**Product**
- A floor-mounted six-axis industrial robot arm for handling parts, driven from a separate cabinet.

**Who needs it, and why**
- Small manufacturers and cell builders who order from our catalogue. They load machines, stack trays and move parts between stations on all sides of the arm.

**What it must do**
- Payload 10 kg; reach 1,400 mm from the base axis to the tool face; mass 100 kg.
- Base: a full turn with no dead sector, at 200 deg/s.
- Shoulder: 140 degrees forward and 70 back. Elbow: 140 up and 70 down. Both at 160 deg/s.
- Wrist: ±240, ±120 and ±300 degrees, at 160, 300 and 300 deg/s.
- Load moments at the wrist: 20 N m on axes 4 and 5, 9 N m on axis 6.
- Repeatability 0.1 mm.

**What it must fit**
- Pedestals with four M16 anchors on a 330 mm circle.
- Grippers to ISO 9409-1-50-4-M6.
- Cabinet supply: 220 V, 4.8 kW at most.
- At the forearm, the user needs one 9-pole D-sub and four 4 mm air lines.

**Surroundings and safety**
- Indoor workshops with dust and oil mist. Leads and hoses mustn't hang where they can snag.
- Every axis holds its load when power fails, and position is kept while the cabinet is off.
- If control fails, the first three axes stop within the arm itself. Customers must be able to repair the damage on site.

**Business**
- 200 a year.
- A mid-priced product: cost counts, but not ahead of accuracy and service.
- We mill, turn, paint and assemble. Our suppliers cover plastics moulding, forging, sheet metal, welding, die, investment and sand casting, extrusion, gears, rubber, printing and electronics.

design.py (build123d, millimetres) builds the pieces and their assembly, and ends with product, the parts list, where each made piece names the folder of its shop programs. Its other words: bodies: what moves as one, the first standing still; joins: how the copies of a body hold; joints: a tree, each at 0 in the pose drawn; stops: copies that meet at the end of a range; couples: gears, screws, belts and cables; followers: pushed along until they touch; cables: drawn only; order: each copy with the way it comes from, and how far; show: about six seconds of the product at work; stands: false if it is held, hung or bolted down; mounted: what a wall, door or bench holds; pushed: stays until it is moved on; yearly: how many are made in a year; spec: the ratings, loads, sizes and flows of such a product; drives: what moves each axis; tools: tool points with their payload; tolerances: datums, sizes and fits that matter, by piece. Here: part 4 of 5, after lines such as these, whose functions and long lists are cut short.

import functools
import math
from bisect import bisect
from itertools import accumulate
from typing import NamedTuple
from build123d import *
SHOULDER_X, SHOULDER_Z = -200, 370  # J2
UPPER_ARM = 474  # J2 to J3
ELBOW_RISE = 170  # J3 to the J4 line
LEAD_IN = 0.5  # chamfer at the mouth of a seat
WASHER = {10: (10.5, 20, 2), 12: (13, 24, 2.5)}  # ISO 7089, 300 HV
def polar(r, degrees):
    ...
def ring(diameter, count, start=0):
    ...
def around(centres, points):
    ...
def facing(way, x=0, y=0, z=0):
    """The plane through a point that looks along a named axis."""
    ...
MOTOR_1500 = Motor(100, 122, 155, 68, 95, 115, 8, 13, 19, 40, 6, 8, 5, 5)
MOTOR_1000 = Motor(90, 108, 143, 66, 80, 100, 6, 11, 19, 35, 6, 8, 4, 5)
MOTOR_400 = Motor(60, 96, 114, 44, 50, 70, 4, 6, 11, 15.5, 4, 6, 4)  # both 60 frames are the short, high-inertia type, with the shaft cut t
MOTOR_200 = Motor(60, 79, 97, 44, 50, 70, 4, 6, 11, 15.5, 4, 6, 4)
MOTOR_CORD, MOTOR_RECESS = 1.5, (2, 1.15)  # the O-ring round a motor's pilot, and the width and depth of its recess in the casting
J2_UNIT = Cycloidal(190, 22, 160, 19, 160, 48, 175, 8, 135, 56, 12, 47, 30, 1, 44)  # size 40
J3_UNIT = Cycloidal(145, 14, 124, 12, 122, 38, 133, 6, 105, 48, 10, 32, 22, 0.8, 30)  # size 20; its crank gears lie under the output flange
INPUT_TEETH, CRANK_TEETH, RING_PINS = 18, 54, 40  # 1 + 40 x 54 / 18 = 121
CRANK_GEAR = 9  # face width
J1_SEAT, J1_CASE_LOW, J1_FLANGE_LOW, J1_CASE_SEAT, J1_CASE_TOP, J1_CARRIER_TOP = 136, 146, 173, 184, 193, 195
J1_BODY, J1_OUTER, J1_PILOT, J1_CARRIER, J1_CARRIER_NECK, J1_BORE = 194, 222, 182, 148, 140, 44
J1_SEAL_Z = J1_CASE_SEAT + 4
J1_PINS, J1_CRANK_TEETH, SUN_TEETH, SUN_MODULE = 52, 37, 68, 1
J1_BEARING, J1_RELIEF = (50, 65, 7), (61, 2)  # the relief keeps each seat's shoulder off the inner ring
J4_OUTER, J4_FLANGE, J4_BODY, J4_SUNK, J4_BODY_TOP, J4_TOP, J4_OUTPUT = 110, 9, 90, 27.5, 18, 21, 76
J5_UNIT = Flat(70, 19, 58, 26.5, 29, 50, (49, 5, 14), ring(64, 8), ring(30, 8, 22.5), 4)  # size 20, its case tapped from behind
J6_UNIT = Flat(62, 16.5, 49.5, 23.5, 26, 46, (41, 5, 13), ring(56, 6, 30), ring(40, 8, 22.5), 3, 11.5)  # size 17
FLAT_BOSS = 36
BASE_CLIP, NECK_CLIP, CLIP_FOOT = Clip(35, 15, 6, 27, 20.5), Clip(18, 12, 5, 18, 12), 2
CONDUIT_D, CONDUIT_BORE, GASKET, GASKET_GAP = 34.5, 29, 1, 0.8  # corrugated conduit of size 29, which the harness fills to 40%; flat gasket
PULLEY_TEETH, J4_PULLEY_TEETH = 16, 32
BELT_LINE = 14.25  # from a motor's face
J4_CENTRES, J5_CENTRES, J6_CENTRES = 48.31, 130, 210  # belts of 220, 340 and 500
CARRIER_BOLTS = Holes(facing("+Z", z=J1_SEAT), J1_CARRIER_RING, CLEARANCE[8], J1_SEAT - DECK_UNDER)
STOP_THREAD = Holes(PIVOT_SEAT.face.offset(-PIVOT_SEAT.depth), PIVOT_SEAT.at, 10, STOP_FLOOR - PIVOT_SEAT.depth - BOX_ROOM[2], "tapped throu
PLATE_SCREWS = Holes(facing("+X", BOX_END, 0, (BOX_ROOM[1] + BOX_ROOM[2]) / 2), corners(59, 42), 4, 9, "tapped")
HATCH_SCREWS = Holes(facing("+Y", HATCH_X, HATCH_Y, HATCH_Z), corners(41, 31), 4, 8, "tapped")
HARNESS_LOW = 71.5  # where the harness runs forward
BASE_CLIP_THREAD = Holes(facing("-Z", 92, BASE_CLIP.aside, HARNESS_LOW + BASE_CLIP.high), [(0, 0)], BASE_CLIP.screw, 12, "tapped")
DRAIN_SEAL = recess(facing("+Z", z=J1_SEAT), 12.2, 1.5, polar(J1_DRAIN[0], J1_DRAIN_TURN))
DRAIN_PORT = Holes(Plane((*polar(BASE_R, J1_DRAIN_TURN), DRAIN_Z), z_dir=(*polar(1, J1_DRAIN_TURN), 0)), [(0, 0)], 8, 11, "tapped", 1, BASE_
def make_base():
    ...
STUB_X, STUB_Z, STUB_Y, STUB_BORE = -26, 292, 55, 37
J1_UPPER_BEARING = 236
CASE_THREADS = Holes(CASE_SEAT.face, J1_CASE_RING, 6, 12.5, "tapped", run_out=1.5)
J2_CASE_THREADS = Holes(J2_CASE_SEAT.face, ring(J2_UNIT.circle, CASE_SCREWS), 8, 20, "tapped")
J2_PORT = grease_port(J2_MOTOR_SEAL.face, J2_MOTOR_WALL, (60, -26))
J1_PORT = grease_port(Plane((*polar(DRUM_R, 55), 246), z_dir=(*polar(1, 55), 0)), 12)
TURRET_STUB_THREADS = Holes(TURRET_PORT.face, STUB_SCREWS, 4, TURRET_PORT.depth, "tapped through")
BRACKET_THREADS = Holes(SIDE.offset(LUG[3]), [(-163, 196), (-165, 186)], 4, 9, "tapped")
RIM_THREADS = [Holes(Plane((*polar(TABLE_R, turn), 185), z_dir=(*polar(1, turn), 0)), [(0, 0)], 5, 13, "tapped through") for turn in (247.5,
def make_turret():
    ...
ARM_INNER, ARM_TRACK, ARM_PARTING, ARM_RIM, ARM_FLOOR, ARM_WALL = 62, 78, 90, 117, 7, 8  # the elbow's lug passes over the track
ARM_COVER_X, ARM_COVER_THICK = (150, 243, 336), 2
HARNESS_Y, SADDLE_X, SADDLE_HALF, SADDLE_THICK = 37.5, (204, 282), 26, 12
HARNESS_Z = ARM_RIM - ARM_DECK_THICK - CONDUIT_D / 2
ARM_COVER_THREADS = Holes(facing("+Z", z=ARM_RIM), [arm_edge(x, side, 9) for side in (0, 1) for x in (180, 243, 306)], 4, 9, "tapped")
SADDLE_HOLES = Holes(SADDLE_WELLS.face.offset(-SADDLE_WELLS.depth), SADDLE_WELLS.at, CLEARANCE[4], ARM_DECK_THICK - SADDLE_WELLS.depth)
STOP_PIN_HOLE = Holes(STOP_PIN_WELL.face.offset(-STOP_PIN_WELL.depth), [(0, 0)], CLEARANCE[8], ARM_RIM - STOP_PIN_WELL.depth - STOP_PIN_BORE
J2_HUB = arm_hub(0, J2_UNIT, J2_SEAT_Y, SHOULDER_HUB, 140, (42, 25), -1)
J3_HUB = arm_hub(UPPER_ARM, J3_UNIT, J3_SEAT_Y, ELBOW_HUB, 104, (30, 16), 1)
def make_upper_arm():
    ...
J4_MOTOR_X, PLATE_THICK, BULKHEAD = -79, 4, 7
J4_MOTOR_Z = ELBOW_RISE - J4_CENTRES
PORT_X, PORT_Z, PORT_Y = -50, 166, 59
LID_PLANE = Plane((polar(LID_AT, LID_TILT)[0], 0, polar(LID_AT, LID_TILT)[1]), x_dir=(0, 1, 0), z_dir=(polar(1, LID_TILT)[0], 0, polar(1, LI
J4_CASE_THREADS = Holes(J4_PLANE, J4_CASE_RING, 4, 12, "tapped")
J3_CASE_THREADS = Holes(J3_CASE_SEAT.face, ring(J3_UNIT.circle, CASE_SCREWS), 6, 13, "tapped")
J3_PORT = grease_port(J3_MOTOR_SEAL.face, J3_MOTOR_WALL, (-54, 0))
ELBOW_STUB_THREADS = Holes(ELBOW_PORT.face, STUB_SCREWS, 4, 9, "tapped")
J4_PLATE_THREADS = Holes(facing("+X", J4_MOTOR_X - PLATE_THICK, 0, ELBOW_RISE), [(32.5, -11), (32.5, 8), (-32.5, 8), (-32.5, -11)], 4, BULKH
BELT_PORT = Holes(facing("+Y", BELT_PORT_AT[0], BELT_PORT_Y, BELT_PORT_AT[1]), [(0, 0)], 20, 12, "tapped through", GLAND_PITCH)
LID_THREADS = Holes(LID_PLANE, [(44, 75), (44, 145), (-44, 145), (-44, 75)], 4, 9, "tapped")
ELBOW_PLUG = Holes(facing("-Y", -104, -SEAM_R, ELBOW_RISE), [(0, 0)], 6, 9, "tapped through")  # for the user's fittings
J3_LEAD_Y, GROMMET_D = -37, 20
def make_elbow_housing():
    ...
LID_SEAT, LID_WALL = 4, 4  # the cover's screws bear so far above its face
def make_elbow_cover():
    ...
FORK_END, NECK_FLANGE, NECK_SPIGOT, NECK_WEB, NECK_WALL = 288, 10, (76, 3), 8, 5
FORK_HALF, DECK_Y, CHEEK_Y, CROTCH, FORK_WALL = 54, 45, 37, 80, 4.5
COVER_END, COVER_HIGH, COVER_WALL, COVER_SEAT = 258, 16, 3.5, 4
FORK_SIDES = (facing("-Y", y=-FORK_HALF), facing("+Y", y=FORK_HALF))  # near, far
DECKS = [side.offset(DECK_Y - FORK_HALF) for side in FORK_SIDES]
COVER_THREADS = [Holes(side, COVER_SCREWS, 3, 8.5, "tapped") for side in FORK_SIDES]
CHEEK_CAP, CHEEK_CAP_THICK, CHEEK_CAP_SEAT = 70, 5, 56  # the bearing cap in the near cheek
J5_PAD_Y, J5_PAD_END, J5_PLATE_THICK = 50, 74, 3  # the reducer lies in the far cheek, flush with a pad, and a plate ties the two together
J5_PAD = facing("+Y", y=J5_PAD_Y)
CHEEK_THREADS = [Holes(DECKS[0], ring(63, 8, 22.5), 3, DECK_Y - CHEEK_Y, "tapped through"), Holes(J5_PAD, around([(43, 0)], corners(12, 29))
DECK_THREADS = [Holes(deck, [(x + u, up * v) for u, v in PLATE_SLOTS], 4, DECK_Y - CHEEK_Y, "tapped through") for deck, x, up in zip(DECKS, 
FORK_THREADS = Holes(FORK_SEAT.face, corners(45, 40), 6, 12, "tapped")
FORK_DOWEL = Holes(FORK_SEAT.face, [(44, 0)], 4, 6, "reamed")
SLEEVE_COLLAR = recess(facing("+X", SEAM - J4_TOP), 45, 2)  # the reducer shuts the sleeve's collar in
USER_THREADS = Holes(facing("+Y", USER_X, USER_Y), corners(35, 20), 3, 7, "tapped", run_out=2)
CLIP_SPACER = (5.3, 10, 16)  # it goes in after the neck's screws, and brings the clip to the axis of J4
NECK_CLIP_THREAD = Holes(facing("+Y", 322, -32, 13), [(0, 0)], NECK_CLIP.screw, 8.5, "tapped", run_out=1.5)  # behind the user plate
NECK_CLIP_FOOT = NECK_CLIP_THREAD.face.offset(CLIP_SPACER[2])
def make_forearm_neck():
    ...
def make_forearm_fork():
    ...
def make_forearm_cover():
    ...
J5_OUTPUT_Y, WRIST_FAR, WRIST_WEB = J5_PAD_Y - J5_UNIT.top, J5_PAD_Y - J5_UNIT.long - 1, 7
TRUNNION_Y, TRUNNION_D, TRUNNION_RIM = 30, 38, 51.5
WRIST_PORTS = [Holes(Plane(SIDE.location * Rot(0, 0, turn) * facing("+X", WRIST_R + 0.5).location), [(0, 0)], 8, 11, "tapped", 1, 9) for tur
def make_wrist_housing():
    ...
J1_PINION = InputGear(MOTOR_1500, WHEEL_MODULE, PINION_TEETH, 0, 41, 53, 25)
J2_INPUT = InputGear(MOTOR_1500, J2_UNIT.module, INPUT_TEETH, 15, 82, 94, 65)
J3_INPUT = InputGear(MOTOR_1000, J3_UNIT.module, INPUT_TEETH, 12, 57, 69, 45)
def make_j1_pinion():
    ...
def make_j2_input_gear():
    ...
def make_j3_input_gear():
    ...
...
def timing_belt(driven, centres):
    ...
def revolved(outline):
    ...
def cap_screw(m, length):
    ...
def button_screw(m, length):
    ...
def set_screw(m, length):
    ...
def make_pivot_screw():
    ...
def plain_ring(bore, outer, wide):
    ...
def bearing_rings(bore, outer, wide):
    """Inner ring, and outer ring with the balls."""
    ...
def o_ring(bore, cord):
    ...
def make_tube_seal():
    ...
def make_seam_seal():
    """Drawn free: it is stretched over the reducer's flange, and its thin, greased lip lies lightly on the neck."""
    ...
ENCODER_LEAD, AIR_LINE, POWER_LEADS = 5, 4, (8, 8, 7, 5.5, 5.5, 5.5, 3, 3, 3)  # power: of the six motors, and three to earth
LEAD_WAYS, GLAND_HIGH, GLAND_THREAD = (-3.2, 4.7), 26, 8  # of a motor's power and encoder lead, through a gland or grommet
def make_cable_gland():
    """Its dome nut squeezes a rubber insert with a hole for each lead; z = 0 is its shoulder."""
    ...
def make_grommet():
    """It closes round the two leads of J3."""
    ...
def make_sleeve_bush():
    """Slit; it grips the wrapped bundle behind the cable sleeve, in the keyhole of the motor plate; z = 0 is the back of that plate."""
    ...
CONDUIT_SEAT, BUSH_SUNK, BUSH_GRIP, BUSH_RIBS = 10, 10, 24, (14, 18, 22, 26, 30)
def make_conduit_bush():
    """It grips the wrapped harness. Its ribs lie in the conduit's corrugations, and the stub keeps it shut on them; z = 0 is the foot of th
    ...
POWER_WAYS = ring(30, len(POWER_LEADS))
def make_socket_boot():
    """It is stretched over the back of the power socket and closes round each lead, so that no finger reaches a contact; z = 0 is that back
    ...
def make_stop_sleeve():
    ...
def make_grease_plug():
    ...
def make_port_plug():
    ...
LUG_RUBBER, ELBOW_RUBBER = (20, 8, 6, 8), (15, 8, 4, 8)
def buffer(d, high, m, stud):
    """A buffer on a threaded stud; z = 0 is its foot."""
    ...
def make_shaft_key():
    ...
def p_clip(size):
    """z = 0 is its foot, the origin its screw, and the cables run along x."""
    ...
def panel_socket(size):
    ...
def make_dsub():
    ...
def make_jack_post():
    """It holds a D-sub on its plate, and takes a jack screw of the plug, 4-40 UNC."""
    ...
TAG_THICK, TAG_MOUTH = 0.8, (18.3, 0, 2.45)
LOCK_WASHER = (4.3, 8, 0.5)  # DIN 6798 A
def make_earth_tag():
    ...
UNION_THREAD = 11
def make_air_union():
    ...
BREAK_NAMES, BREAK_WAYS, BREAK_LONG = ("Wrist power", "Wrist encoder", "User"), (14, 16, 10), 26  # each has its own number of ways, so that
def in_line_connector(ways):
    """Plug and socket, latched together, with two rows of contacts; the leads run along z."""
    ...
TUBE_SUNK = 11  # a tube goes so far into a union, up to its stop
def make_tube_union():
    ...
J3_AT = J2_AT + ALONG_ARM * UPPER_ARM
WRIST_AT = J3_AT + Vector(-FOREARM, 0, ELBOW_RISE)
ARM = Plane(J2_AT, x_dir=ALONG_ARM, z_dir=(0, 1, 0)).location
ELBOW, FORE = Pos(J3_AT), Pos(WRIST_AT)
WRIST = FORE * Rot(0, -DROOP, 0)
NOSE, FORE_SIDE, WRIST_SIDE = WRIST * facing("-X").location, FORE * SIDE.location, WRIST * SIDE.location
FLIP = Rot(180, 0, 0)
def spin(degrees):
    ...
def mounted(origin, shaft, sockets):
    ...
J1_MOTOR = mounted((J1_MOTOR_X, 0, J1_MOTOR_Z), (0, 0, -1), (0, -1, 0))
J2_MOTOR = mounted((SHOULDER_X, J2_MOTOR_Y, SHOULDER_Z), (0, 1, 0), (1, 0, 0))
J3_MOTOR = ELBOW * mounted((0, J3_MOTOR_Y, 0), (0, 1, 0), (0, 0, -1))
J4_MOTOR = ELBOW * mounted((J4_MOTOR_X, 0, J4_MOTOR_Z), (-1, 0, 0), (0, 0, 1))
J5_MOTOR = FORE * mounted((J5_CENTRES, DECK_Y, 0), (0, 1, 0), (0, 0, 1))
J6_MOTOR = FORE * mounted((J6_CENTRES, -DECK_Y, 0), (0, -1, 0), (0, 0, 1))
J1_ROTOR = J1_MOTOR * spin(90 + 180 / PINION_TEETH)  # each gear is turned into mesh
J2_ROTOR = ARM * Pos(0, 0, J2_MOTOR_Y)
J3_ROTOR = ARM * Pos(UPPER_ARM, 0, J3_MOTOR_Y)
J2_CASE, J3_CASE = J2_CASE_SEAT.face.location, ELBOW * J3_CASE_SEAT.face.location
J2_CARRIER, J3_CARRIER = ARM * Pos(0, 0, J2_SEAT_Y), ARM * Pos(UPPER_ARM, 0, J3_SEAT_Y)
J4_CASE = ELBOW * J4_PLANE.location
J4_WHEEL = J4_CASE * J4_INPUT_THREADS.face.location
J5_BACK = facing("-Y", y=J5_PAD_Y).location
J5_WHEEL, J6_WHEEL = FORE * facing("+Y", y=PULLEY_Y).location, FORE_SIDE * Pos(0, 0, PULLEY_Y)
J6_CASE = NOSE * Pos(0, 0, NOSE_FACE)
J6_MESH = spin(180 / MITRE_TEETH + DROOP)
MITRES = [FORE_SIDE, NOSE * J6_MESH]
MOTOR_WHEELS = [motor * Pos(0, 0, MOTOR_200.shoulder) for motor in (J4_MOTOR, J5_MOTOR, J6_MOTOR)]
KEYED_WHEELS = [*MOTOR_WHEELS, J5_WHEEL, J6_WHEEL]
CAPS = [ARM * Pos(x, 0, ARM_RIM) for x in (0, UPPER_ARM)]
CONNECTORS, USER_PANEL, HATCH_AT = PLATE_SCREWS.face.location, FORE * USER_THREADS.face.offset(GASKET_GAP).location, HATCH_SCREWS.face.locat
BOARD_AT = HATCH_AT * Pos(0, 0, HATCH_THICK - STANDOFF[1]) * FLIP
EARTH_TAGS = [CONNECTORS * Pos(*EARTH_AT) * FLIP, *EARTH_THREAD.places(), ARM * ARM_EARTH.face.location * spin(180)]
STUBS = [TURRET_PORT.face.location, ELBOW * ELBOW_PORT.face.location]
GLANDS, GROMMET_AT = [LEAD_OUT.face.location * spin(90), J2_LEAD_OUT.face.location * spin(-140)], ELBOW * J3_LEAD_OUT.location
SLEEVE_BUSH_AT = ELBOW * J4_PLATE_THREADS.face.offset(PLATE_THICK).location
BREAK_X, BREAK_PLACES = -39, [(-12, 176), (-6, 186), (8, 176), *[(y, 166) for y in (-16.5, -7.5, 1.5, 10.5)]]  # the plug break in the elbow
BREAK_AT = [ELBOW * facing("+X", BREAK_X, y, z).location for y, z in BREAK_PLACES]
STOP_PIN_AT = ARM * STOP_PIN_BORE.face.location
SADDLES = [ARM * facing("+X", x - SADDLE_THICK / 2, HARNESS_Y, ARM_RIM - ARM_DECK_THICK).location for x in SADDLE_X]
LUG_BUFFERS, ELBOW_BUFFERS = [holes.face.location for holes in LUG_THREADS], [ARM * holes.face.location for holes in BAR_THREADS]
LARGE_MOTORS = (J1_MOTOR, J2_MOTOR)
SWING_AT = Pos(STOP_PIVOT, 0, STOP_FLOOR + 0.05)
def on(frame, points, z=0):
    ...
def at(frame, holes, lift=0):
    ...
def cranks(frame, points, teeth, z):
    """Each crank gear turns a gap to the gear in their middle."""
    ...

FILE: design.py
GREASE_PLUGS = [at(frame, port, -1)[0] for frame, port in ((Pos(), DRAIN_PORT), (Pos(), J1_PORT), (Pos(), J2_PORT), (ARM, J2_HUB.plug), (ARM, J3_HUB.plug), (ELBOW, J3_PORT), *((WRIST, port) for port in WRIST_PORTS))]
JACK_POSTS = [place for frame, dsub in ((CONNECTORS, BASE_DSUB), (USER_PANEL, USER_DSUB)) for place in on(frame, around([dsub], DSUB_SCREWS), PANEL_THICK + 1)]
J1_CRANK_AT = cranks(Pos(), J1_CRANKS, J1_CRANK_TEETH, J1_CARRIER_TOP + 1.5)
J2_CRANK_AT, J3_CRANK_AT = [cranks(frame, crank_places(unit), CRANK_TEETH, unit.gears) for frame, unit in ((J2_CARRIER, J2_UNIT), (J3_CARRIER, J3_UNIT))]


def round_plugs(kind):
    """The power plugs (0) or the encoder plugs (1) of J1, J2 and J3, each turned toward its lead."""
    return [frame * socket_places(m)[kind].location * Pos(0, 0, ROUND_SOCKETS[kind][1]) * spin(turns[kind])
            for frame, m, turns in ((J1_MOTOR, MOTOR_1500, (0, 0)), (J2_MOTOR, MOTOR_1500, (-90, 0)), (J3_MOTOR, MOTOR_1000, (180, 180)))]


SMALL_PLUGS = [[frame * socket_places(m)[kind].location * Pos(0, 0, SMALL_HIGH) * spin(plug_turn(m, kind)) for frame, m in ((J4_MOTOR, MOTOR_400), (J5_MOTOR, MOTOR_200), (J6_MOTOR, MOTOR_200))]
               for kind in (0, 1)]
SMALL_PLUG_NAMES = ("Motor plug", "Small encoder plug")


def flange_screws(frame, m):
    return [place * FLIP for place in on(frame, ring(m.circle, 4, 45), -m.flange)]


class Screws(NamedTuple):
    standard: str
    m: int
    length: int
    body: str
    places: list
    locked: bool = True  # with medium thread lock


CAP, BUTTON, GRUB = "ISO4762", "ISO7380", "ISO4026"
SCREWS = {  # the plugs of the turret and the elbow are set screws that blank the threads for the user's fittings
    "J1 carrier bolt": Screws(CAP, 8, 35, "base", J1_CARRIER_THREADS.places(CARRIER_BOLTS.depth)),
    "Cable tube screw": Screws(CAP, 4, 12, "base", TUBE_HOLES.places()),
    "Connector plate screw": Screws(BUTTON, 4, 10, "base", PLATE_SCREWS.places(PANEL_THICK), False),
    "Signal socket screw": Screws(CAP, SIGNAL_SOCKET.screw, 8, "base", on(CONNECTORS * Pos(*SIGNAL_SOCKET.at), SIGNAL_SOCKET.holes, PANEL_THICK + SOCKET_FLANGE)),
    "Power socket screw": Screws(CAP, POWER_SOCKET.screw, 8, "base", on(CONNECTORS * Pos(*POWER_SOCKET.at), POWER_SOCKET.holes, PANEL_THICK + SOCKET_FLANGE)),
    "Earth screw": Screws(CAP, 4, 6, "", [tag * Pos(0, 0, TAG_THICK + LOCK_WASHER[2]) for tag in EARTH_TAGS], False),
    "Hatch screw": Screws(BUTTON, 4, 8, "base", HATCH_SCREWS.places(HATCH_THICK), False),
    "Board screw": Screws(BUTTON, 3, 8, "base", on(BOARD_AT, BOARD_HOLES, BOARD_THICK), False),
    "Base clip screw": Screws(CAP, BASE_CLIP.screw, 12, "base", BASE_CLIP_THREAD.places(CLIP_FOOT)),
    "J1 case screw": Screws(CAP, CASE_THREADS.d, 16, "turret", J1_CASE_WELLS.places(-J1_CASE_WELLS.depth)),
    "J1 motor screw": Screws(CAP, 8, 25, "turret", flange_screws(J1_MOTOR, MOTOR_1500)),
    "J2 case screw": Screws(CAP, 8, 40, "turret", J2_CASE_THREADS.places(J2_UNIT.flange)),
    "J2 motor screw": Screws(CAP, 8, 25, "turret", flange_screws(J2_MOTOR, MOTOR_1500)),
    "Turret stub screw": Screws(CAP, 4, 12, "turret", TURRET_STUB_THREADS.places(STUB_PLATE)),
    "Bracket screw": Screws(BUTTON, 4, 12, "turret", BRACKET_THREADS.places(BRACKET_THICK)),
    "Turret plug": Screws(GRUB, 5, 8, "turret", [holes.places(-0.5)[0] for holes in RIM_THREADS]),
    "J1 gear screw": Screws(CAP, 5, J1_PINION.screw, "J1 rotor", [J1_ROTOR * Pos(0, 0, J1_PINION.high)]),
    "J2 gear screw": Screws(CAP, 5, J2_INPUT.screw, "J2 rotor", [J2_ROTOR * Pos(0, 0, J2_INPUT.high)]),
    "J3 gear screw": Screws(CAP, 4, J3_INPUT.screw, "J3 rotor", [J3_ROTOR * Pos(0, 0, J3_INPUT.high)]),
    "J2 arm bolt": Screws(CAP, 12, 40, "upper arm", at(ARM, J2_HUB.bolts, WASHER[12][2])),
    "J3 arm bolt": Screws(CAP, 10, 30, "upper arm", at(ARM, J3_HUB.bolts, WASHER[10][2])),
    "Cap screw": Screws(CAP, 5, 12, "upper arm", [*at(CAPS[0], SHOULDER_CAP.holes), *at(CAPS[1], ELBOW_CAP.holes)]),
    "Stop pin screw": Screws(CAP, 8, 20, "upper arm", at(ARM, STOP_PIN_HOLE)),
    "Saddle screw": Screws(BUTTON, 4, 12, "upper arm", at(ARM, SADDLE_HOLES)),
    "Arm cover screw": Screws(BUTTON, 4, 8, "upper arm", at(ARM, ARM_COVER_THREADS, ARM_COVER_THICK)),
    "J3 case screw": Screws(CAP, 6, 25, "elbow", at(ELBOW, J3_CASE_THREADS, J3_UNIT.flange)),
    "J3 motor screw": Screws(CAP, 6, 20, "elbow", flange_screws(J3_MOTOR, MOTOR_1000)),
    "J4 case screw": Screws(CAP, 4, 20, "elbow", at(ELBOW, J4_CASE_THREADS, J4_FLANGE)),
    "J4 motor screw": Screws(CAP, 4, 10, "elbow", flange_screws(J4_MOTOR, MOTOR_400)),
    "J4 plate screw": Screws(CAP, 4, 10, "elbow", at(ELBOW, J4_PLATE_THREADS, PLATE_THICK)),
    "Elbow stub screw": Screws(CAP, 4, 12, "elbow", at(ELBOW, ELBOW_STUB_THREADS, STUB_PLATE)),
    "Elbow cover screw": Screws(CAP, 4, 10, "elbow", at(ELBOW, LID_THREADS, LID_SEAT)),
    "Elbow plug": Screws(GRUB, 6, 6, "elbow", at(ELBOW, ELBOW_PLUG, -1)),
    "J4 pulley screw": Screws(CAP, 3, 25, "J4 input", at(J4_WHEEL, J4_PULLEY_HOLES)),
    "Neck screw": Screws(CAP, 4, 16, "forearm", at(J4_CASE, J4_OUTPUT_THREADS, NECK_WEB)),
    "Fork bolt": Screws(CAP, 6, 20, "forearm", at(FORE, FORK_THREADS, NECK_FLANGE)),
    "J5 case screw": Screws(BUTTON, 3, 10, "forearm", at(FORE * J5_BACK, J5_CASE_THREADS, J5_PLATE_THICK)),
    "J5 plate screw": Screws(CAP, 4, 12, "forearm", at(FORE, CHEEK_THREADS[1], J5_PLATE_THICK)),
    "Bearing cap screw": Screws(CAP, 3, 12, "forearm", at(FORE, CHEEK_THREADS[0], CHEEK_CAP_THICK)),
    "J5 motor screw": Screws(CAP, 4, 10, "forearm", flange_screws(J5_MOTOR, MOTOR_200)),
    "J6 motor screw": Screws(CAP, 4, 10, "forearm", flange_screws(J6_MOTOR, MOTOR_200)),
    "Motor plate screw": Screws(CAP, 4, 10, "forearm", [place for holes in DECK_THREADS for place in at(FORE, holes, PLATE_THICK)]),
    "Forearm cover screw": Screws(CAP, 3, 12, "forearm", [place for holes in COVER_THREADS for place in at(FORE, holes, GASKET_GAP + COVER_SEAT)]),
    "Neck clip screw": Screws(CAP, NECK_CLIP.screw, 25, "forearm", at(FORE, NECK_CLIP_THREAD, CLIP_SPACER[2] + CLIP_FOOT)),
    "User plate screw": Screws(BUTTON, 3, 10, "forearm", at(FORE, USER_THREADS, GASKET_GAP + PANEL_THICK)),
    "Wrist screw": Screws(CAP, 4, 16, "wrist", at(WRIST * J5_BACK, flat_threads(J5_UNIT), WRIST_WEB)),
    "Trunnion screw": Screws(CAP, 3, 10, "wrist", at(WRIST_SIDE, TRUNNION_HOLES)),
    "Nose screw": Screws(CAP, 3, 25, "wrist", at(NOSE, NOSE_RING_HOLES)),
    "Flange screw": Screws(CAP, 3, 12, "flange", at(NOSE, FLANGE_HOLES)),
    "Pulley screw": Screws(BUTTON, 4, 12, "", [wheel * Pos(0, 0, PULLEY_SEAT + PULLEY_WASHER[1]) for wheel in KEYED_WHEELS]),
    "Mitre screw": Screws(GRUB, 3, 4, "", [at(gear, MITRE_THREAD, -0.5)[0] for gear in MITRES]),
}


def screws(name):
    kind = SCREWS[name]
    return [place * {CAP: cap_screw, BUTTON: button_screw, GRUB: set_screw}[kind.standard](kind.m, kind.length) for place in kind.places]


def placed(piece, *places):
    return [place * piece for place in places]


def pilot_seal(d):
    return o_ring(d - 2 * SEAL_CORD, SEAL_CORD)


if __name__ == "__main__":
    wheel_inner, wheel_outer = bearing_rings(*J1_BEARING)
    wrist_inner, wrist_outer = bearing_rings(*WRIST_BEARING)
    shaft_inner, shaft_outer = bearing_rings(*SHAFT_BEARING)
    wheel_bearings = [Pos(0, 0, z) for z in (WHEEL_LOW, J1_UPPER_BEARING)]
    assembly = Compound(children=[
        Pos() * make_base(),  # Base-1
        CONNECTORS * make_connector_plate(),  # Connector plate-1
        CONNECTORS * Pos(*SIGNAL_SOCKET.at, PANEL_THICK) * panel_socket(SIGNAL_SOCKET),  # Signal socket-1
        CONNECTORS * Pos(*POWER_SOCKET.at, PANEL_THICK) * panel_socket(POWER_SOCKET),  # Power socket-1
        CONNECTORS * Pos(*POWER_SOCKET.at, PANEL_THICK - SOCKET_SUNK) * make_socket_boot(),  # Socket boot-1
        *placed(make_jack_post(), *JACK_POSTS),  # Jack post
        *placed(make_dsub(), CONNECTORS * Pos(*BASE_DSUB, PANEL_THICK), USER_PANEL * Pos(*USER_DSUB, PANEL_THICK)),  # D-sub socket
        *placed(make_air_union(), *on(CONNECTORS, BASE_UNIONS, PANEL_THICK), *on(USER_PANEL, USER_UNIONS, PANEL_THICK)),  # Air union
        *placed(make_earth_tag(), *EARTH_TAGS),  # Earth tag
        *placed(plain_ring(*LOCK_WASHER), *[tag * Pos(0, 0, TAG_THICK) for tag in EARTH_TAGS]),  # Toothed washer
        BASE_CLIP_THREAD.face.location * p_clip(BASE_CLIP),  # Base clip-1
        HATCH_AT * make_battery_hatch(),  # Battery hatch-1
        *placed(plain_ring(3, *STANDOFF), *[place * FLIP for place in at(HATCH_AT, STANDOFF_HOLES)]),  # Standoff
        BOARD_AT * make_battery_board(),  # Battery board-1
        SWING_AT * make_swing_stop(),  # Swing stop-1
        STOP_THREAD.places(SWING_PIN[1])[0] * make_pivot_screw(),  # Pivot screw, thread lock-1
        Pos() * make_cable_tube(),  # Cable tube-1
        Pos(0, 0, sum(TUBE_GROOVE[:2]) / 2) * pilot_seal(J1_BORE),  # Tube O-ring-1
        DRAIN_SEAL.places(-DRAIN_SEAL.depth / 2)[0] * o_ring(8, 2),  # Drain O-ring-1
        Pos() * make_j1_carrier(),  # J1 reducer carrier-1
        Pos() * make_j1_case(),  # J1 reducer case-1
        *placed(crank(SUN_MODULE, J1_CRANK_TEETH, CRANK_GEAR, 37.4), *J1_CRANK_AT),  # J1 reducer crank
        Pos(0, 0, J1_SEAL_Z) * pilot_seal(J1_PILOT),  # J1 case O-ring-1
        J2_CASE * Pos(0, 0, -5) * pilot_seal(J2_UNIT.pilot),  # Large case O-ring-1
        Pos() * make_centre_gear(),  # Centre gear-1
        *placed(wheel_inner, *wheel_bearings),  # Centre bearing inner ring
        *placed(wheel_outer, *wheel_bearings),  # Centre bearing outer ring
        Pos(0, 0, WHEEL_TOP + J1_RELIEF[1] + LEAD_IN) * make_tube_seal(),  # Tube seal-1
        Pos() * make_turret(),  # Turret-1
        BRACKET_THREADS.face.location * make_shoulder_bracket(),  # Shoulder bracket-1
        *placed(buffer(*LUG_RUBBER), *LUG_BUFFERS),  # Lug buffer
        *placed(make_cable_gland(), *GLANDS),  # Cable gland
        GROMMET_AT * make_grommet(),  # Grommet-1
        *placed(make_conduit_stub(), *STUBS),  # Conduit stub
        *placed(make_conduit_bush(), *STUBS),  # Conduit bush
        *placed(make_grease_plug(), *GREASE_PLUGS),  # Grease plug
        *placed(motor_housing(MOTOR_1500), *LARGE_MOTORS),  # Large motor housing
        *placed(motor_stator(MOTOR_1500), *LARGE_MOTORS),  # Large motor stator
        *placed(motor_brake(MOTOR_1500), *LARGE_MOTORS),  # Large motor brake
        *placed(motor_encoder(MOTOR_1500), *LARGE_MOTORS),  # Large motor encoder
        *placed(motor_rotor(MOTOR_1500), J1_ROTOR, J2_ROTOR),  # Large motor rotor
        *placed(o_ring(MOTOR_1500.pilot, MOTOR_CORD), *[motor * Pos(0, 0, MOTOR_RECESS[1] / 2) for motor in LARGE_MOTORS]),  # Large motor O-ring
        J1_ROTOR * make_j1_pinion(),  # J1 pinion-1
        J2_ROTOR * make_j2_input_gear(),  # J2 input gear-1
        J2_CASE * cycloidal_case(J2_UNIT),  # J2 reducer case-1
        J2_CARRIER * cycloidal_carrier(J2_UNIT),  # J2 reducer carrier-1
        *placed(crank(J2_UNIT.module, CRANK_TEETH, CRANK_GEAR, J2_UNIT.gears - 0.1), *J2_CRANK_AT),  # J2 reducer crank
        J2_CARRIER * Pos(0, 0, J2_UNIT.top - 3.5) * pilot_seal(J2_UNIT.carrier),  # J2 carrier O-ring-1
        ARM * make_upper_arm(),  # Upper arm-1
        CAPS[0] * make_shoulder_cap(),  # Shoulder cap-1
        CAPS[1] * make_elbow_cap(),  # Elbow cap-1
        ARM * Pos(0, 0, ARM_RIM) * make_upper_arm_cover(),  # Upper arm cover-1
        *placed(plain_ring(*WASHER[J2_UNIT.bolt]), *at(ARM, J2_HUB.bolts)),  # J2 bolt washer
        *placed(plain_ring(*WASHER[J3_UNIT.bolt]), *at(ARM, J3_HUB.bolts)),  # J3 bolt washer
        *placed(make_conduit_saddle(), *SADDLES),  # Conduit saddle
        *placed(buffer(*ELBOW_RUBBER), *ELBOW_BUFFERS),  # Elbow buffer
        STOP_PIN_AT * make_stop_pin(),  # Stop pin-1
        STOP_PIN_AT * make_stop_sleeve(),  # Stop sleeve-1
        J3_CASE * cycloidal_case(J3_UNIT),  # J3 reducer case-1
        J3_CARRIER * cycloidal_carrier(J3_UNIT),  # J3 reducer carrier-1
        *placed(crank(J3_UNIT.module, CRANK_TEETH, CRANK_GEAR, J3_UNIT.gears - 0.1), *J3_CRANK_AT),  # J3 reducer crank
        J3_CASE * Pos(0, 0, -5) * pilot_seal(J3_UNIT.pilot),  # J3 case O-ring-1
        J3_CARRIER * Pos(0, 0, J3_UNIT.top - 3.5) * pilot_seal(J3_UNIT.carrier),  # J3 carrier O-ring-1
        ELBOW * make_elbow_housing(),  # Elbow housing-1
        ELBOW * LID_PLANE.location * make_elbow_cover(),  # Elbow cover-1
        ELBOW * BELT_PORT.face.location * make_port_plug(),  # Belt port plug-1
        J3_MOTOR * motor_housing(MOTOR_1000),  # J3 motor housing-1
        J3_MOTOR * motor_stator(MOTOR_1000),  # J3 motor stator-1
        J3_MOTOR * motor_brake(MOTOR_1000),  # J3 motor brake-1
        J3_MOTOR * motor_encoder(MOTOR_1000),  # J3 motor encoder-1
        J3_ROTOR * motor_rotor(MOTOR_1000),  # J3 motor rotor-1
        J3_MOTOR * Pos(0, 0, MOTOR_RECESS[1] / 2) * o_ring(MOTOR_1000.pilot, MOTOR_CORD),  # J3 motor O-ring-1
        J3_ROTOR * make_j3_input_gear(),  # J3 input gear-1
        *placed(round_plug(*ROUND_SOCKETS[0]), *round_plugs(0)),  # Power plug
        *placed(round_plug(*ROUND_SOCKETS[1]), *round_plugs(1)),  # Encoder plug
        J4_MOTOR * motor_housing(MOTOR_400),  # J4 motor housing-1
        J4_MOTOR * motor_stator(MOTOR_400),  # J4 motor stator-1
        J4_MOTOR * motor_brake(MOTOR_400),  # J4 motor brake-1
        J4_MOTOR * motor_encoder(MOTOR_400),  # J4 motor encoder-1
        J4_MOTOR * motor_rotor(MOTOR_400),  # J4 motor rotor-1
        ELBOW * J4_PLATE_THREADS.face.location * Pos(0, -J4_CENTRES) * make_j4_motor_plate(),  # J4 motor plate-1
        SLEEVE_BUSH_AT * make_sleeve_bush(),  # Sleeve bush-1
        J4_CASE * make_j4_case(),  # J4 reducer case-1
        J4_CASE * make_j4_output(),  # J4 reducer output-1
        J4_CASE * make_j4_input(),  # J4 wave generator-1
        J4_WHEEL * make_j4_pulley(),  # J4 pulley-1
        ELBOW * mounted((J4_MOTOR_X - BELT_LINE, 0, ELBOW_RISE), (1, 0, 0), (0, 0, -1)) * timing_belt(J4_PULLEY_TEETH, J4_CENTRES),  # J4 belt-1
        J4_CASE * make_seam_seal(),  # Seam seal-1
        FORE * make_forearm_neck(),  # Forearm neck-1
        FORE * SLEEVE_COLLAR.face.offset(-NECK_WEB).location * make_cable_sleeve(),  # Cable sleeve-1
        FORE * NECK_CLIP_THREAD.face.location * plain_ring(*CLIP_SPACER),  # Clip spacer-1
        FORE * NECK_CLIP_FOOT.location * p_clip(NECK_CLIP),  # Neck clip-1
        FORE * USER_THREADS.face.location * make_user_gasket(),  # User gasket-1
        USER_PANEL * make_user_plate(),  # User plate-1
        at(FORE, FORK_DOWEL, -5)[0] * revolved([(0, 0), (3.4, 0), (4, 0.5), (4, 9.5), (3.4, 10), (0, 10)]),  # Fork dowel-1
        FORE * make_forearm_fork(),  # Forearm fork-1
        *placed(make_forearm_gasket(), *[FORE * side.location for side in FORK_SIDES]),  # Forearm gasket
        *placed(make_forearm_cover(), *[FORE * side.offset(GASKET_GAP).location for side in FORK_SIDES]),  # Forearm cover
        *placed(motor_housing(MOTOR_200), J5_MOTOR, J6_MOTOR),  # Wrist motor housing
        *placed(motor_stator(MOTOR_200), J5_MOTOR, J6_MOTOR),  # Wrist motor stator
        *placed(motor_brake(MOTOR_200), J5_MOTOR, J6_MOTOR),  # Wrist motor brake
        *placed(motor_encoder(MOTOR_200), J5_MOTOR, J6_MOTOR),  # Wrist motor encoder
        *placed(motor_rotor(MOTOR_200), J5_MOTOR, J6_MOTOR),  # Wrist motor rotor

        *placed(make_wrist_motor_plate(), FORE * DECKS[1].location * Pos(J5_CENTRES, 0) * spin(180), FORE * DECKS[0].location * Pos(J6_CENTRES, 0)),  # Wrist motor plate
        *placed(small_plug(0), *SMALL_PLUGS[0]),  # Motor plug
        *placed(small_plug(1), *SMALL_PLUGS[1]),  # Small encoder plug
        BREAK_AT[0] * in_line_connector(BREAK_WAYS[0]),  # Wrist power connector-1
        BREAK_AT[1] * in_line_connector(BREAK_WAYS[1]),  # Wrist encoder connector-1
        BREAK_AT[2] * in_line_connector(BREAK_WAYS[2]),  # User connector-1
        *placed(make_tube_union(), *BREAK_AT[3:]),  # Tube union
        *placed(make_motor_pulley(), *MOTOR_WHEELS),  # Motor pulley
        *placed(make_wrist_pulley(), J5_WHEEL, J6_WHEEL),  # Wrist pulley
        *placed(make_pulley_washer(), *[wheel * Pos(0, 0, PULLEY_SEAT) for wheel in KEYED_WHEELS]),  # Pulley washer
        FORE * facing("+Y", y=DECK_Y + BELT_LINE).location * timing_belt(PULLEY_TEETH, J5_CENTRES),  # J5 belt-1
        FORE_SIDE * Pos(0, 0, DECK_Y + BELT_LINE) * timing_belt(PULLEY_TEETH, J6_CENTRES),  # J6 belt-1
        FORE * J5_BACK * flat_case(J5_UNIT, J5_CASE_THREADS),  # J5 reducer case-1
        WRIST * J5_BACK * flat_output(J5_UNIT),  # J5 reducer output-1
        FORE * J5_BACK * make_j5_input(),  # J5 wave generator-1
        FORE * J5_PAD.location * make_j5_plate(),  # J5 plate-1
        WRIST * make_wrist_housing(),  # Wrist housing-1
        WRIST_SIDE * make_trunnion(),  # Trunnion-1
        WRIST_SIDE * Pos(0, 0, sum(TRUNNION_GROOVE[:2]) / 2) * o_ring(TRUNNION_D - 3, 1.5),  # Trunnion O-ring-1
        FORE_SIDE * make_bearing_cap(),  # Bearing cap-1
        FORE_SIDE * Pos(0, 0, WRIST_BEARING_Y) * wrist_inner,  # Wrist bearing inner ring-1
        FORE_SIDE * Pos(0, 0, WRIST_BEARING_Y) * wrist_outer,  # Wrist bearing outer ring-1
        FORE_SIDE * make_cross_shaft(),  # Cross shaft-1
        FORE_SIDE * make_bearing_spacer(),  # Bearing spacer-1
        FORE_SIDE * KEY_SEAT.location * make_shaft_key(),  # Shaft key-1
        *placed(shaft_inner, *[FORE_SIDE * Pos(0, 0, z) for z in SHAFT_BEARINGS_Y]),  # Shaft bearing inner ring
        *placed(shaft_outer, *[FORE_SIDE * Pos(0, 0, z) for z in SHAFT_BEARINGS_Y]),  # Shaft bearing outer ring
        *placed(make_mitre_gear(), *MITRES),  # Mitre gear
        *placed(plain_ring(*MITRE_SHIM), *[gear * Pos(0, 0, MITRE_BACK) for gear in MITRES]),  # Mitre shim
        J6_CASE * Pos(0, 0, BOSS_SEAL_Z) * o_ring(FLAT_BOSS - 3, 1.5),  # J6 case O-ring-1
        J6_CASE * flat_case(J6_UNIT, J6_CASE_HOLES),  # J6 reducer case-1
        J6_CASE * flat_output(J6_UNIT),  # J6 reducer output-1
        J6_CASE * J6_MESH * make_j6_input(),  # J6 wave generator-1
        NOSE * make_nose_ring(),  # Nose ring-1
        NOSE * make_tool_flange(),  # Tool flange-1
        *screws("J1 carrier bolt"),  # J1 carrier bolt, thread lock
        *screws("Cable tube screw"),  # Cable tube screw, thread lock
        *screws("Connector plate screw"),  # Connector plate screw
        *screws("Signal socket screw"),  # Signal socket screw, thread lock
        *screws("Power socket screw"),  # Power socket screw, thread lock
        *screws("Earth screw"),  # Earth screw
        *screws("Hatch screw"),  # Hatch screw
        *screws("Board screw"),  # Board screw
        *screws("Base clip screw"),  # Base clip screw, thread lock
        *screws("J1 case screw"),  # J1 case screw, thread lock
        *screws("J1 motor screw"),  # J1 motor screw, thread lock
        *screws("J2 case screw"),  # J2 case screw, thread lock
        *screws("J2 motor screw"),  # J2 motor screw, thread lock
        *screws("Turret stub screw"),  # Turret stub screw, thread lock
        *screws("Bracket screw"),  # Bracket screw, thread lock
        *screws("Turret plug"),  # Turret plug, thread lock
        *screws("J1 gear screw"),  # J1 gear screw, thread lock
        *screws("J2 gear screw"),  # J2 gear screw, thread lock
        *screws("J3 gear screw"),  # J3 gear screw, thread lock
        *screws("J2 arm bolt"),  # J2 arm bolt, thread lock
        *screws("J3 arm bolt"),  # J3 arm bolt, thread lock
        *screws("Cap screw"),  # Cap screw, thread lock
        *screws("Stop pin screw"),  # Stop pin screw, thread lock
        *screws("Saddle screw"),  # Saddle screw, thread lock
        *screws("Arm cover screw"),  # Arm cover screw, thread lock
        *screws("J3 case screw"),  # J3 case screw, thread lock
        *screws("J3 motor screw"),  # J3 motor screw, thread lock
        *screws("J4 case screw"),  # J4 case screw, thread lock
        *screws("J4 motor screw"),  # J4 motor screw, thread lock
        *screws("J4 plate screw"),  # J4 plate screw, thread lock
        *screws("Elbow stub screw"),  # Elbow stub screw, thread lock
        *screws("Elbow cover screw"),  # Elbow cover screw, thread lock
        *screws("Elbow plug"),  # Elbow plug, thread lock
        *screws("J4 pulley screw"),  # J4 pulley screw, thread lock
        *screws("Neck screw"),  # Neck screw, thread lock
        *screws("Fork bolt"),  # Fork bolt, thread lock
        *screws("J5 case screw"),  # J5 case screw, thread lock
        *screws("J5 plate screw"),  # J5 plate screw, thread lock
        *screws("Bearing cap screw"),  # Bearing cap screw, thread lock
        *screws("J5 motor screw"),  # J5 motor screw, thread lock
        *screws("J6 motor screw"),  # J6 motor screw, thread lock
        *screws("Motor plate screw"),  # Motor plate screw, thread lock
        *screws("Forearm cover screw"),  # Forearm cover screw, thread lock
        *screws("Neck clip screw"),  # Neck clip screw, thread lock
        *screws("User plate screw"),  # User plate screw, thread lock
        *screws("Wrist screw"),  # Wrist screw, thread lock
        *screws("Trunnion screw"),  # Trunnion screw, thread lock
        *screws("Nose screw"),  # Nose screw, thread lock
        *screws("Flange screw"),  # Flange screw, thread lock
        *screws("Pulley screw"),  # Pulley screw, thread lock
        *screws("Mitre screw"),  # Mitre screw, thread lock
    ])


# ---------------------------------------------------------------- harness
# Rails; those of the motors, brakes and encoders come from the cabinet through the two round sockets of the connector plate:
#   motors    220 V three-phase from six servo drives, which limit the peak current to what gives the reducers' peak torque: 15, 18, 9, 2, 2 and 2 A;
#             one power cable each, with thin-walled ETFE cores: four of 1 mm2 (1.9 across; 0.75 mm2 to J3), or of 0.35 mm2 (1.2 across) to the other three, in a braid and a PUR sheath
#   brakes    24 V from the drives' brake outputs; 0.8 A at J1, J2 and J3, 0.35 A at the others; two more cores of 0.35 mm2 in each power cable
#   encoders  5 V, 0.15 A each, with their serial line to the drives; one encoder cable each, of three screened pairs of 0.14 mm2
#   back-up   3.6 V, 0.5 mA, from the battery board; the third pair of each encoder cable leaves its sheath behind the signal socket, and runs on unbroken to its plug on that board
#   user      24 V, 3 A, from D-sub to D-sub; four air lines from union to union
#   earth     from the power socket to the earth screws of the plate, the base and the upper arm, and by a core in each power cable to the motor and the link that it is bolted to
# Fuses and the guard against overload are in the cabinet's drives. The stop button is on the cabinet and its pendant: it takes the drives' torque off and drops all brakes.
# A lockable switch on the cabinet cuts the drives' power and leaves the encoders on. The controller caps the whole draw at 4.8 kW.
# Every core and screen has a contact of its own. Power socket: 18 phases, 12 brake cores, 6 earth cores, 6 braids and 3 earth leads take 45 of 47; the phases of J1 and J2 and the plate's earth have the seven large ones.
# Signal socket: two pairs and the screen of each encoder take 30 of 32.
# Each lead is made up and tested with its plug and its crimp contacts. It is drawn in from the motor's end, contacts first, and these latch into the sockets of the base.
# The forearm has a harness of its own, which unplugs under the elbow's cover; each connector passes through the hollow shaft of J4. Foam tape ties them into one pack.
# That harness is of single, finely stranded cores in loose sleeves, and of PU tubes. It lies along the axis of J4 with 5 mm of slack, and twists over the 220 mm between the sleeve bush and the neck's clip.
# The harness is wrapped where a clip, bush or saddle grips it, on both sides of J1, J2, J3 and J4. It swings in its conduits at J2 and J3.
FRAMES = {"base": Pos(), "turret": Pos(), "upper arm": ARM, "elbow": ELBOW, "forearm": FORE}
CONDUIT_BEND, BUNDLE_BEND, TRUNK_ASIDE = 105, 28, 5.5  # the leads of J1 and J2 lie beside the trunk
ARM_ENTRY, ARM_EXIT, PAST_SADDLE, LOOP_OUT = 112, 374, 14, 270


def via(body, *points, bend=0):
    """Corners of a cable's way, given in a link's own frame."""
    return [(body, (FRAMES[body] * Pos(*point)).position, bend) for point in points]


def outlet(body, place, point, run):
    """The last corner before a plug, and the plug's mouth, which looks along its x."""
    return [(body, (place * Pos(*point) * Pos(d, 0, 0)).position, 0) for d in (run, 0)]


def in_lane(way, side, lane):
    """A bundle's way, moved over to one cable's place in it."""
    heading, side, out = (way[1][1] - way[0][1]).normalized(), Vector(side), []
    shift = side * lane[0] + heading.cross(side) * lane[1]
    for (body, point, bend), (_, ahead, _) in zip(way, way[1:]):
        turned_to = (ahead - point).normalized()
        mitre = (heading + turned_to).normalized()
        inward = shift.dot((turned_to - heading).normalized()) / heading.dot(mitre) if bend else 0
        out.append((body, point + shift - heading * (shift.dot(mitre) / heading.dot(mitre)), bend - inward))
        shift, heading = shift - mitre * 2 * shift.dot(mitre), turned_to
    return [*out, (way[-1][0], way[-1][1] + shift, 0)]


def cable(d, way, finish="black rubber"):
    """A cable along straight legs, with each corner bent as widely as is asked and its legs allow."""
    legs = [b[1] - a[1] for a, b in zip(way, way[1:])]
    wanted = [0, *((corner[2] or 4.5 * d) * math.tan(math.radians(a.get_angle(b)) / 2) for corner, a, b in zip(way[1:], legs, legs[1:])), 0]
    share = [min(leg.length / max(a + b, 0.01), 1) for leg, a, b in zip(legs, wanted, wanted[1:])]
    cut = [run * min(share[max(k - 1, 0):k + 1]) for k, run in enumerate(wanted)]
    marks = []
    for a, b, leg, ahead, start, end in zip(way, way[1:], legs, [*legs[1:], legs[-1]], cut, cut[1:]):
        heading, turned_to, turn = leg.normalized(), ahead.normalized(), leg.get_angle(ahead)
        marks += [(a[0], a[1] + heading * start, heading), (b[0], b[1] - heading * end, heading)]
        if turn > 60:  # the middle of a wide bend
            marks.append((b[0], b[1] + (turned_to - heading).normalized() * end * math.tan(math.radians(turn) / 4), (heading + turned_to).normalized()))
    kept = marks[:1]
    for mark in marks[1:]:
        kept += [mark] * (min((mark[1] - other[1]).length for other in (kept[-1], marks[-1])) > 3)
    return {"d": d, "finish": finish, "through": [[body, [round(v, 1) for v in point], [round(v, 3) for v in heading]] for body, point, heading in (*kept, marks[-1])]}


SHOULDER_LOOP = [*via("turret", (STUB_X, STUB_Y + CONDUIT_SEAT + 1, STUB_Z)), *via("turret", (STUB_X, 112, STUB_Z), (STUB_X + 56, LOOP_OUT + 80, STUB_Z - 42), bend=CONDUIT_BEND),
                 *via("upper arm", (20, -14, LOOP_OUT + 80), (ARM_ENTRY, HARNESS_Y + 5, HARNESS_Z), (SADDLE_X[0] - PAST_SADDLE, HARNESS_Y, HARNESS_Z), bend=CONDUIT_BEND),
                 *via("upper arm", (SADDLE_X[0] + PAST_SADDLE, HARNESS_Y, HARNESS_Z))]
ELBOW_LOOP = [*via("upper arm", (SADDLE_X[1] - PAST_SADDLE, HARNESS_Y, HARNESS_Z)), *via("upper arm", (ARM_EXIT, HARNESS_Y, HARNESS_Z), (UPPER_ARM - 24, HARNESS_Y, LOOP_OUT), bend=CONDUIT_BEND),
              *via("elbow", (PORT_X, LOOP_OUT, PORT_Z), bend=CONDUIT_BEND), *via("elbow", (PORT_X, PORT_Y + CONDUIT_SEAT + 1, PORT_Z))]
TRUNK = [*via("base", (130, 0, HARNESS_LOW - TRUNK_ASIDE)), *via("base", (-TRUNK_ASIDE, 0, HARNESS_LOW - TRUNK_ASIDE), bend=45),
         *via("turret", (-TRUNK_ASIDE, 0, STUB_Z), (STUB_X, 38, STUB_Z), bend=BUNDLE_BEND), *SHOULDER_LOOP[1:-1], *ELBOW_LOOP[1:-1], *via("elbow", (PORT_X, PORT_Y - BUSH_SUNK, PORT_Z))]
clip_x, clip_y, clip_z = NECK_CLIP_FOOT.from_local_coords((0, NECK_CLIP.aside, NECK_CLIP.high))
LANES = [polar(*place) for place in ((7.6, 209), (8.6, 255), (8.3, 160), (8.6, 47), (3.2, 273), (8.6, 84), (2.9, 123), (8.6, 121),  # power and encoder of J3 to J6
                                     (8.6, 11), (4, 28), (9.1, 315), (5.7, 338), (9.1, 287), (9.6, 343))]  # the user's cable, four air lines, earth
WRIST_LANES = {  # for each lane to the forearm: its place in the sleeve; its connector or union, and where across that it lies; the y at which it passes them on its way from the port
    4: (polar(6.25, 180), 0, -3, 33), 6: (polar(6.25, 270), 0, 3, 27), 5: ((0, 0), 1, -3, 33), 7: (polar(6.25, 90), 1, 3, 29), 8: (polar(6.25, 0), 2, -3, 35),
    **{9 + k: (polar(6.25, turn), 3 + k, 0, 23 + 4.2 * k) for k, turn in enumerate((135, 225, 315, 45))}}
SIGNAL_PINS, POWER_PINS = [[tuple((CONNECTORS * Pos(*socket.at) * Pos(u, v, PANEL_THICK - SOCKET_SUNK)).position) for u, v in points] for socket, points in ((SIGNAL_SOCKET, ring(15, 6)), (POWER_SOCKET, POWER_WAYS))]


def from_plate(point):
    return via("base", point, (point[0] - 35, *point[1:]))


def trunk(start, lane):
    return from_plate(start) + in_lane(TRUNK, (0, 1, 0), LANES[lane])


def up_the_tube(start, x, y, top):
    return [*from_plate(start), *via("base", (130, y, HARNESS_LOW + x), (x, y, HARNESS_LOW + x), bend=40 - x), *via("turret", (x, y, top))]


def to_break(start, lane, d):
    """From the base to the back of the plug break, in a loop that lets it be drawn out of the elbow."""
    way, (_, k, across, past), back = trunk(start, lane), WRIST_LANES[lane], BREAK_X + BREAK_LONG
    (x, _, port_z), (y, z) = way[-1][1] - J3_AT, BREAK_PLACES[k]
    high = z + 9 * (lane == 8)  # the user's cable arches over the air lines
    return [*way[:-1], *via("elbow", (x, past, port_z), (back + 3.3 * d, past, high), (back + 3.3 * d, y + across, z), bend=3.2 * d), *via("elbow", (back - TUBE_SUNK * (d == AIR_LINE), y + across, z))]


def through_j4(lane):
    """From the front of the plug break, as far as the neck's clip."""
    (u, v), k, across, _ = WRIST_LANES[lane]
    (y, z), bush, inside = BREAK_PLACES[k], (u, ELBOW_RISE + v), [TUBE_SUNK] * (k >= len(BREAK_NAMES))
    return [*via("elbow", *[(BREAK_X + run, y + across, z) for run in (*inside, 0, -8.5)], (J4_MOTOR_X + 18.5, *bush), (J4_MOTOR_X - PLATE_THICK - 2, *bush)),
            *via("forearm", (clip_x + 8, clip_y + u, clip_z + v))]


def to_round_plug(body, k, kind, run):
    return outlet(body, round_plugs(kind)[k], plug_outlet(ROUND_SOCKETS[kind][2]), run)


def to_small_plug(body, k, kind, run):
    return outlet(body, SMALL_PLUGS[kind][k], (SMALL_SOCKETS[kind] / 2 + 2, 0, 3.5), run)


def to_wrist_motor(lane, k, kind):
    way, ends = through_j4(lane), to_small_plug("forearm", k, kind, 22)
    (_, y, z), (_, *clip) = ends[0][1] - WRIST_AT, way[-1][1] - WRIST_AT
    return [*way, *via("forearm", (clip_x - 18, *clip), (FORK_END - 28, y, z)), *ends]


def to_user_plate(lane, point, depth, past):
    """It doubles back in the fork, so that the plate can be lifted off."""
    way = through_j4(lane)
    (x, y, z), (_, *clip) = (USER_PANEL * Pos(*point, PANEL_THICK - depth)).position - WRIST_AT, way[-1][1] - WRIST_AT
    turn = FORK_END - 60 + 1.5 * past
    return [*way, *via("forearm", (clip_x - 14, *clip), (turn, past - 34, z), (turn, past, z), (x, past, z), (x, y, z))]


def to_j3_motor(start, lane, kind, x):
    way, r = trunk(start, lane), 75 - 5 * kind
    over = way[-1][1] - J3_AT
    round_motor = [(u, y, v) for (u, v), y in zip((polar(r, 45), polar(r, 0), polar(r, -40)), ((-42, -50, -62), (-32, -38, -70))[kind])]
    under = J4_MOTOR_Z + MOTOR_400.frame / 2 + 5.5  # between the motor of J4 and the plug break
    return [*way[:-1], *via("elbow", (over.X, over.Y - 8, over.Z), (over.X, 12, under), (over.X, J3_LEAD_Y - 7, under), (x, J3_LEAD_Y, 125)), *via("elbow", (x, J3_LEAD_Y, 57 + 5 * kind), bend=22 - 6 * kind),
            *via("elbow", *round_motor), *to_round_plug("elbow", 2, kind, 14)]


def to_j4_motor(start, lane, kind):
    way, ends = trunk(start, lane), to_small_plug("elbow", 0, kind, 17)
    over = way[-1][1]
    return [*way[:-1], ("elbow", over - Vector(0, 4, 0), 0), *[("elbow", Vector(over.X, y, ends[0][1].Z), 0) for y in (ends[0][1].Y + 24, ends[0][1].Y)[kind:]], *ends[1 - kind:]]


hatch_pins = [(BOARD_AT * Pos(x, y, BOARD_THICK + 6)).position for x, y in OUTLETS_AT]
union_ends = [tuple((CONNECTORS * Pos(x, y, PANEL_THICK - UNION_THREAD)).position) for x, y in BASE_UNIONS]
user_end = tuple((CONNECTORS * Pos(*BASE_DSUB, PANEL_THICK - 8)).position)
j1_ways, j2_ways = [[tuple((gland * Pos(x, 0)).position) for x in LEAD_WAYS] for gland in GLANDS]
power = lambda k, way, finish="black rubber": cable(POWER_LEADS[k], way, finish)
cables = [
    power(0, [*up_the_tube(POWER_PINS[0], 9, -6, 280), *via("turret", *[(*j1_ways[0][:2], z) for z in (300, 407)]), *to_round_plug("turret", 0, 0, 45)]),  # J1
    cable(ENCODER_LEAD, [*up_the_tube(SIGNAL_PINS[0], 14.5, 0, 268), *via("turret", *[(*j1_ways[1][:2], z) for z in (292, 420)]), *to_round_plug("turret", 0, 1, 60)]),
    power(1, [*up_the_tube(POWER_PINS[1], 3, -12.5, 280), *via("turret", *[(j2_ways[0][0], y, j2_ways[0][2]) for y in (10, -70)], (-68, -152, SHOULDER_Z)), *to_round_plug("turret", 1, 0, 27)]),  # J2
    cable(ENCODER_LEAD, [*up_the_tube(SIGNAL_PINS[1], 8, 9, 278), *via("turret", *[(j2_ways[1][0], y, j2_ways[1][2]) for y in (0, -68)], (-105, -115, 336)), *to_round_plug("turret", 1, 1, 22)]),
    power(2, to_j3_motor(POWER_PINS[2], 0, 0, LEAD_WAYS[0])), cable(ENCODER_LEAD, to_j3_motor(SIGNAL_PINS[2], 1, 1, LEAD_WAYS[1])),  # J3
    power(3, to_j4_motor(POWER_PINS[3], 2, 0)), cable(ENCODER_LEAD, to_j4_motor(SIGNAL_PINS[3], 3, 1)),  # J4
    *[cable(d, way) for k in (1, 2) for kind, d, pins in ((0, POWER_LEADS[3 + k], POWER_PINS), (1, ENCODER_LEAD, SIGNAL_PINS))  # J5 and J6
      for way in (to_break(pins[3 + k], 2 + 2 * k + kind, d), to_wrist_motor(2 + 2 * k + kind, k, kind))],
    cable(ENCODER_LEAD, to_break(user_end, 8, ENCODER_LEAD)), cable(ENCODER_LEAD, to_user_plate(8, USER_DSUB, 8, 27)),
    *[cable(AIR_LINE, way, "blue plastic") for k, (start, end) in enumerate(zip(union_ends, USER_UNIONS)) for way in (to_break(start, 9 + k, AIR_LINE), to_user_plate(9 + k, end, UNION_THREAD, 28.5 - 4.2 * k))],
    cable(CONDUIT_D, SHOULDER_LOOP), cable(CONDUIT_D, ELBOW_LOOP),
    power(6, [*from_plate(POWER_PINS[6]), *via("base", (195, -10, 60)), *outlet("base", EARTH_TAGS[0], TAG_MOUTH, 12)], "green plastic"),  # earth
    power(7, [*from_plate(POWER_PINS[7]), *outlet("base", EARTH_TAGS[1], TAG_MOUTH, 75)], "green plastic"),
    power(8, [*from_plate(POWER_PINS[8]), *in_lane([*TRUNK[:-len(ELBOW_LOOP) + 1], *via("upper arm", (SADDLE_X[0] + 2 * PAST_SADDLE, HARNESS_Y, HARNESS_Z))], (0, 1, 0), LANES[13]),
              *outlet("upper arm", EARTH_TAGS[2], TAG_MOUTH, 55)], "green plastic"),
    *[cable(2, via("base", tuple(pin), (pin.X, 44, pin.Z), (pin.X, 26, 112), (pin.X, 2 * k - 33, 112), (x - 15, 2 * k - 33, 112), (x - 4, y, z)), "red plastic")  # back-up
      for k, (pin, (x, y, z)) in enumerate(zip(hatch_pins, SIGNAL_PINS))]]


# ---------------------------------------------------------------- product
WHITE, BLACK, BLUE = "#f4f1ec paint", "#2b2b2d paint", "#a3c6dc paint"
# Flange sealant lies under the covers of the elbow and the plates of the base.
# The foundry delivers the aluminium castings solution treated and aged to T6; their steps leave that out
CAST, BAR, SHEET, STEEL, GEAR_STEEL = "aluminium A356", "aluminium 6061-T6", "aluminium 5052-H32", "mild steel S235", "case-hardening steel 16MnCr5"
MADE = {  # material, finish
    "Base": ("ductile iron", BLACK), "Turret": (CAST, WHITE), "Upper arm": (CAST, WHITE), "Elbow housing": (CAST, WHITE), "Elbow cover": (CAST, WHITE),
    "Forearm neck": (CAST, WHITE), "Forearm fork": (CAST, WHITE), "Forearm cover": (CAST, BLUE), "Wrist housing": (CAST, WHITE),
    "Centre gear": (GEAR_STEEL, "steel"), "J1 pinion": (GEAR_STEEL, "steel"), "J2 input gear": (GEAR_STEEL, "steel"), "J3 input gear": (GEAR_STEEL, "steel"),
    "Motor pulley": (BAR, "aluminium"), "Wrist pulley": (BAR, "aluminium"), "J4 pulley": (BAR, "aluminium"),
    "Cable tube": ("steel C45", "blackened steel"), "Cable sleeve": ("acetal (POM)", "white plastic"), "Shoulder cap": (BAR, WHITE), "Elbow cap": (BAR, WHITE), "Conduit stub": (BAR, BLACK),
    "Trunnion": ("steel C45", "blackened steel"), "Bearing cap": (BAR, "aluminium"), "Cross shaft": ("alloy steel 42CrMo4", "blackened steel"), "Bearing spacer": ("steel C45", "blackened steel"),
    "Stop pin": ("alloy steel 42CrMo4", "zinc steel"), "Nose ring": (BAR, WHITE), "Tool flange": ("alloy steel 42CrMo4", "zinc steel"),
    "Connector plate": (STEEL, BLACK), "User plate": (STEEL, WHITE), "Battery hatch": (STEEL, BLACK), "Upper arm cover": (SHEET, BLUE),
    "Wrist motor plate": (STEEL, "zinc steel"), "J4 motor plate": (STEEL, "zinc steel"), "Swing stop": ("structural steel S355", "zinc steel"), "Shoulder bracket": (STEEL, BLACK),
    "J5 plate": (STEEL, "zinc steel"), "Pulley washer": ("structural steel S355", "zinc steel"), "Conduit saddle": (SHEET, "aluminium"), "Forearm gasket": ("rubber NBR", "black rubber"), "User gasket": ("rubber NBR", "black rubber"),
    "Battery board": ("FR4", "green")}


def thread(d, pitch, place, long, male=False):
    return {"male": male, "d": d, "pitch": pitch, "from": list(place.position), "to": list((place * Pos(0, 0, -long)).position)}


def tapped(*groups):
    return [thread(holes.d, holes.pitch, place, holes.depth) for holes in groups for place in holes.places()]


def bought(name, material, finish, grams, threads=()):
    return {"bought": name, "material": material, "finish": finish, "grams": grams, **({"threads": list(threads)} if threads else {})}


def motor_pieces(title, m, rating, grams, paint="#3c3c42 paint"):
    name = f"AC servo motor {rating}, 3000 rpm, 220 V, with multi-turn absolute encoder"
    power, encoder = [[thread(size, 1, face.location * Pos(0, 0, high + SOCKET_THREAD), SOCKET_THREAD, True)] * (m.frame > 60) for face, (_, high, size) in zip(socket_places(m), ROUND_SOCKETS)]
    parts = {"housing": ("aluminium", paint, 0.14, ()), "stator": ("electrical steel", "copper", 0.23, ()), "brake": ("steel", "#2a2a2e paint", 0.36, power),
             "encoder": ("aluminium", "#1e1e21 plastic", 0.04, encoder), "rotor": ("steel", "steel", 0.23, tapped(end_thread(m)))}
    return {f"{title} motor {part}": bought(name, material, finish, round(grams * share), threads) for part, (material, finish, share, threads) in parts.items()}


def reducer_pieces(name, parts):
    return {part: bought(name, "steel", "bright steel", grams, threads) for part, (grams, threads) in parts.items()}


def bearing_pieces(title, name, grams):
    return {f"{title} bearing {part} ring": bought(name, "bearing steel", "ground steel", round(grams * share)) for part, share in (("inner", 0.4), ("outer", 0.6))}


def titled(name):
    """A piece's full name: that of a locked screw says so."""
    return f"{name}, thread lock" if name in SCREWS and SCREWS[name].locked else name


pieces = {
    **{name: {"folder": name.lower().replace(" ", "_"), "material": material, "finish": finish} for name, (material, finish) in MADE.items()},
    **motor_pieces("Large", MOTOR_1500, "1500 W, 4.8 N m, brake 24 V 8 N m", 5600, "#6c6c70 paint"),
    **motor_pieces("J3", MOTOR_1000, "1000 W, 3.2 N m, brake 24 V 5 N m", 4500),
    **motor_pieces("J4", MOTOR_400, "400 W, 1.27 N m, brake 24 V 1.3 N m", 1700),
    **motor_pieces("Wrist", MOTOR_200, "200 W, 0.64 N m, brake 24 V 1.3 N m", 1300),
    **reducer_pieces("hollow cycloidal reducer size 50, 490 N m, with main bearings", {
        "J1 reducer case": (4700, ()), "J1 reducer carrier": (7800, tapped(J1_CARRIER_THREADS)), "J1 reducer crank": (110, ())}),
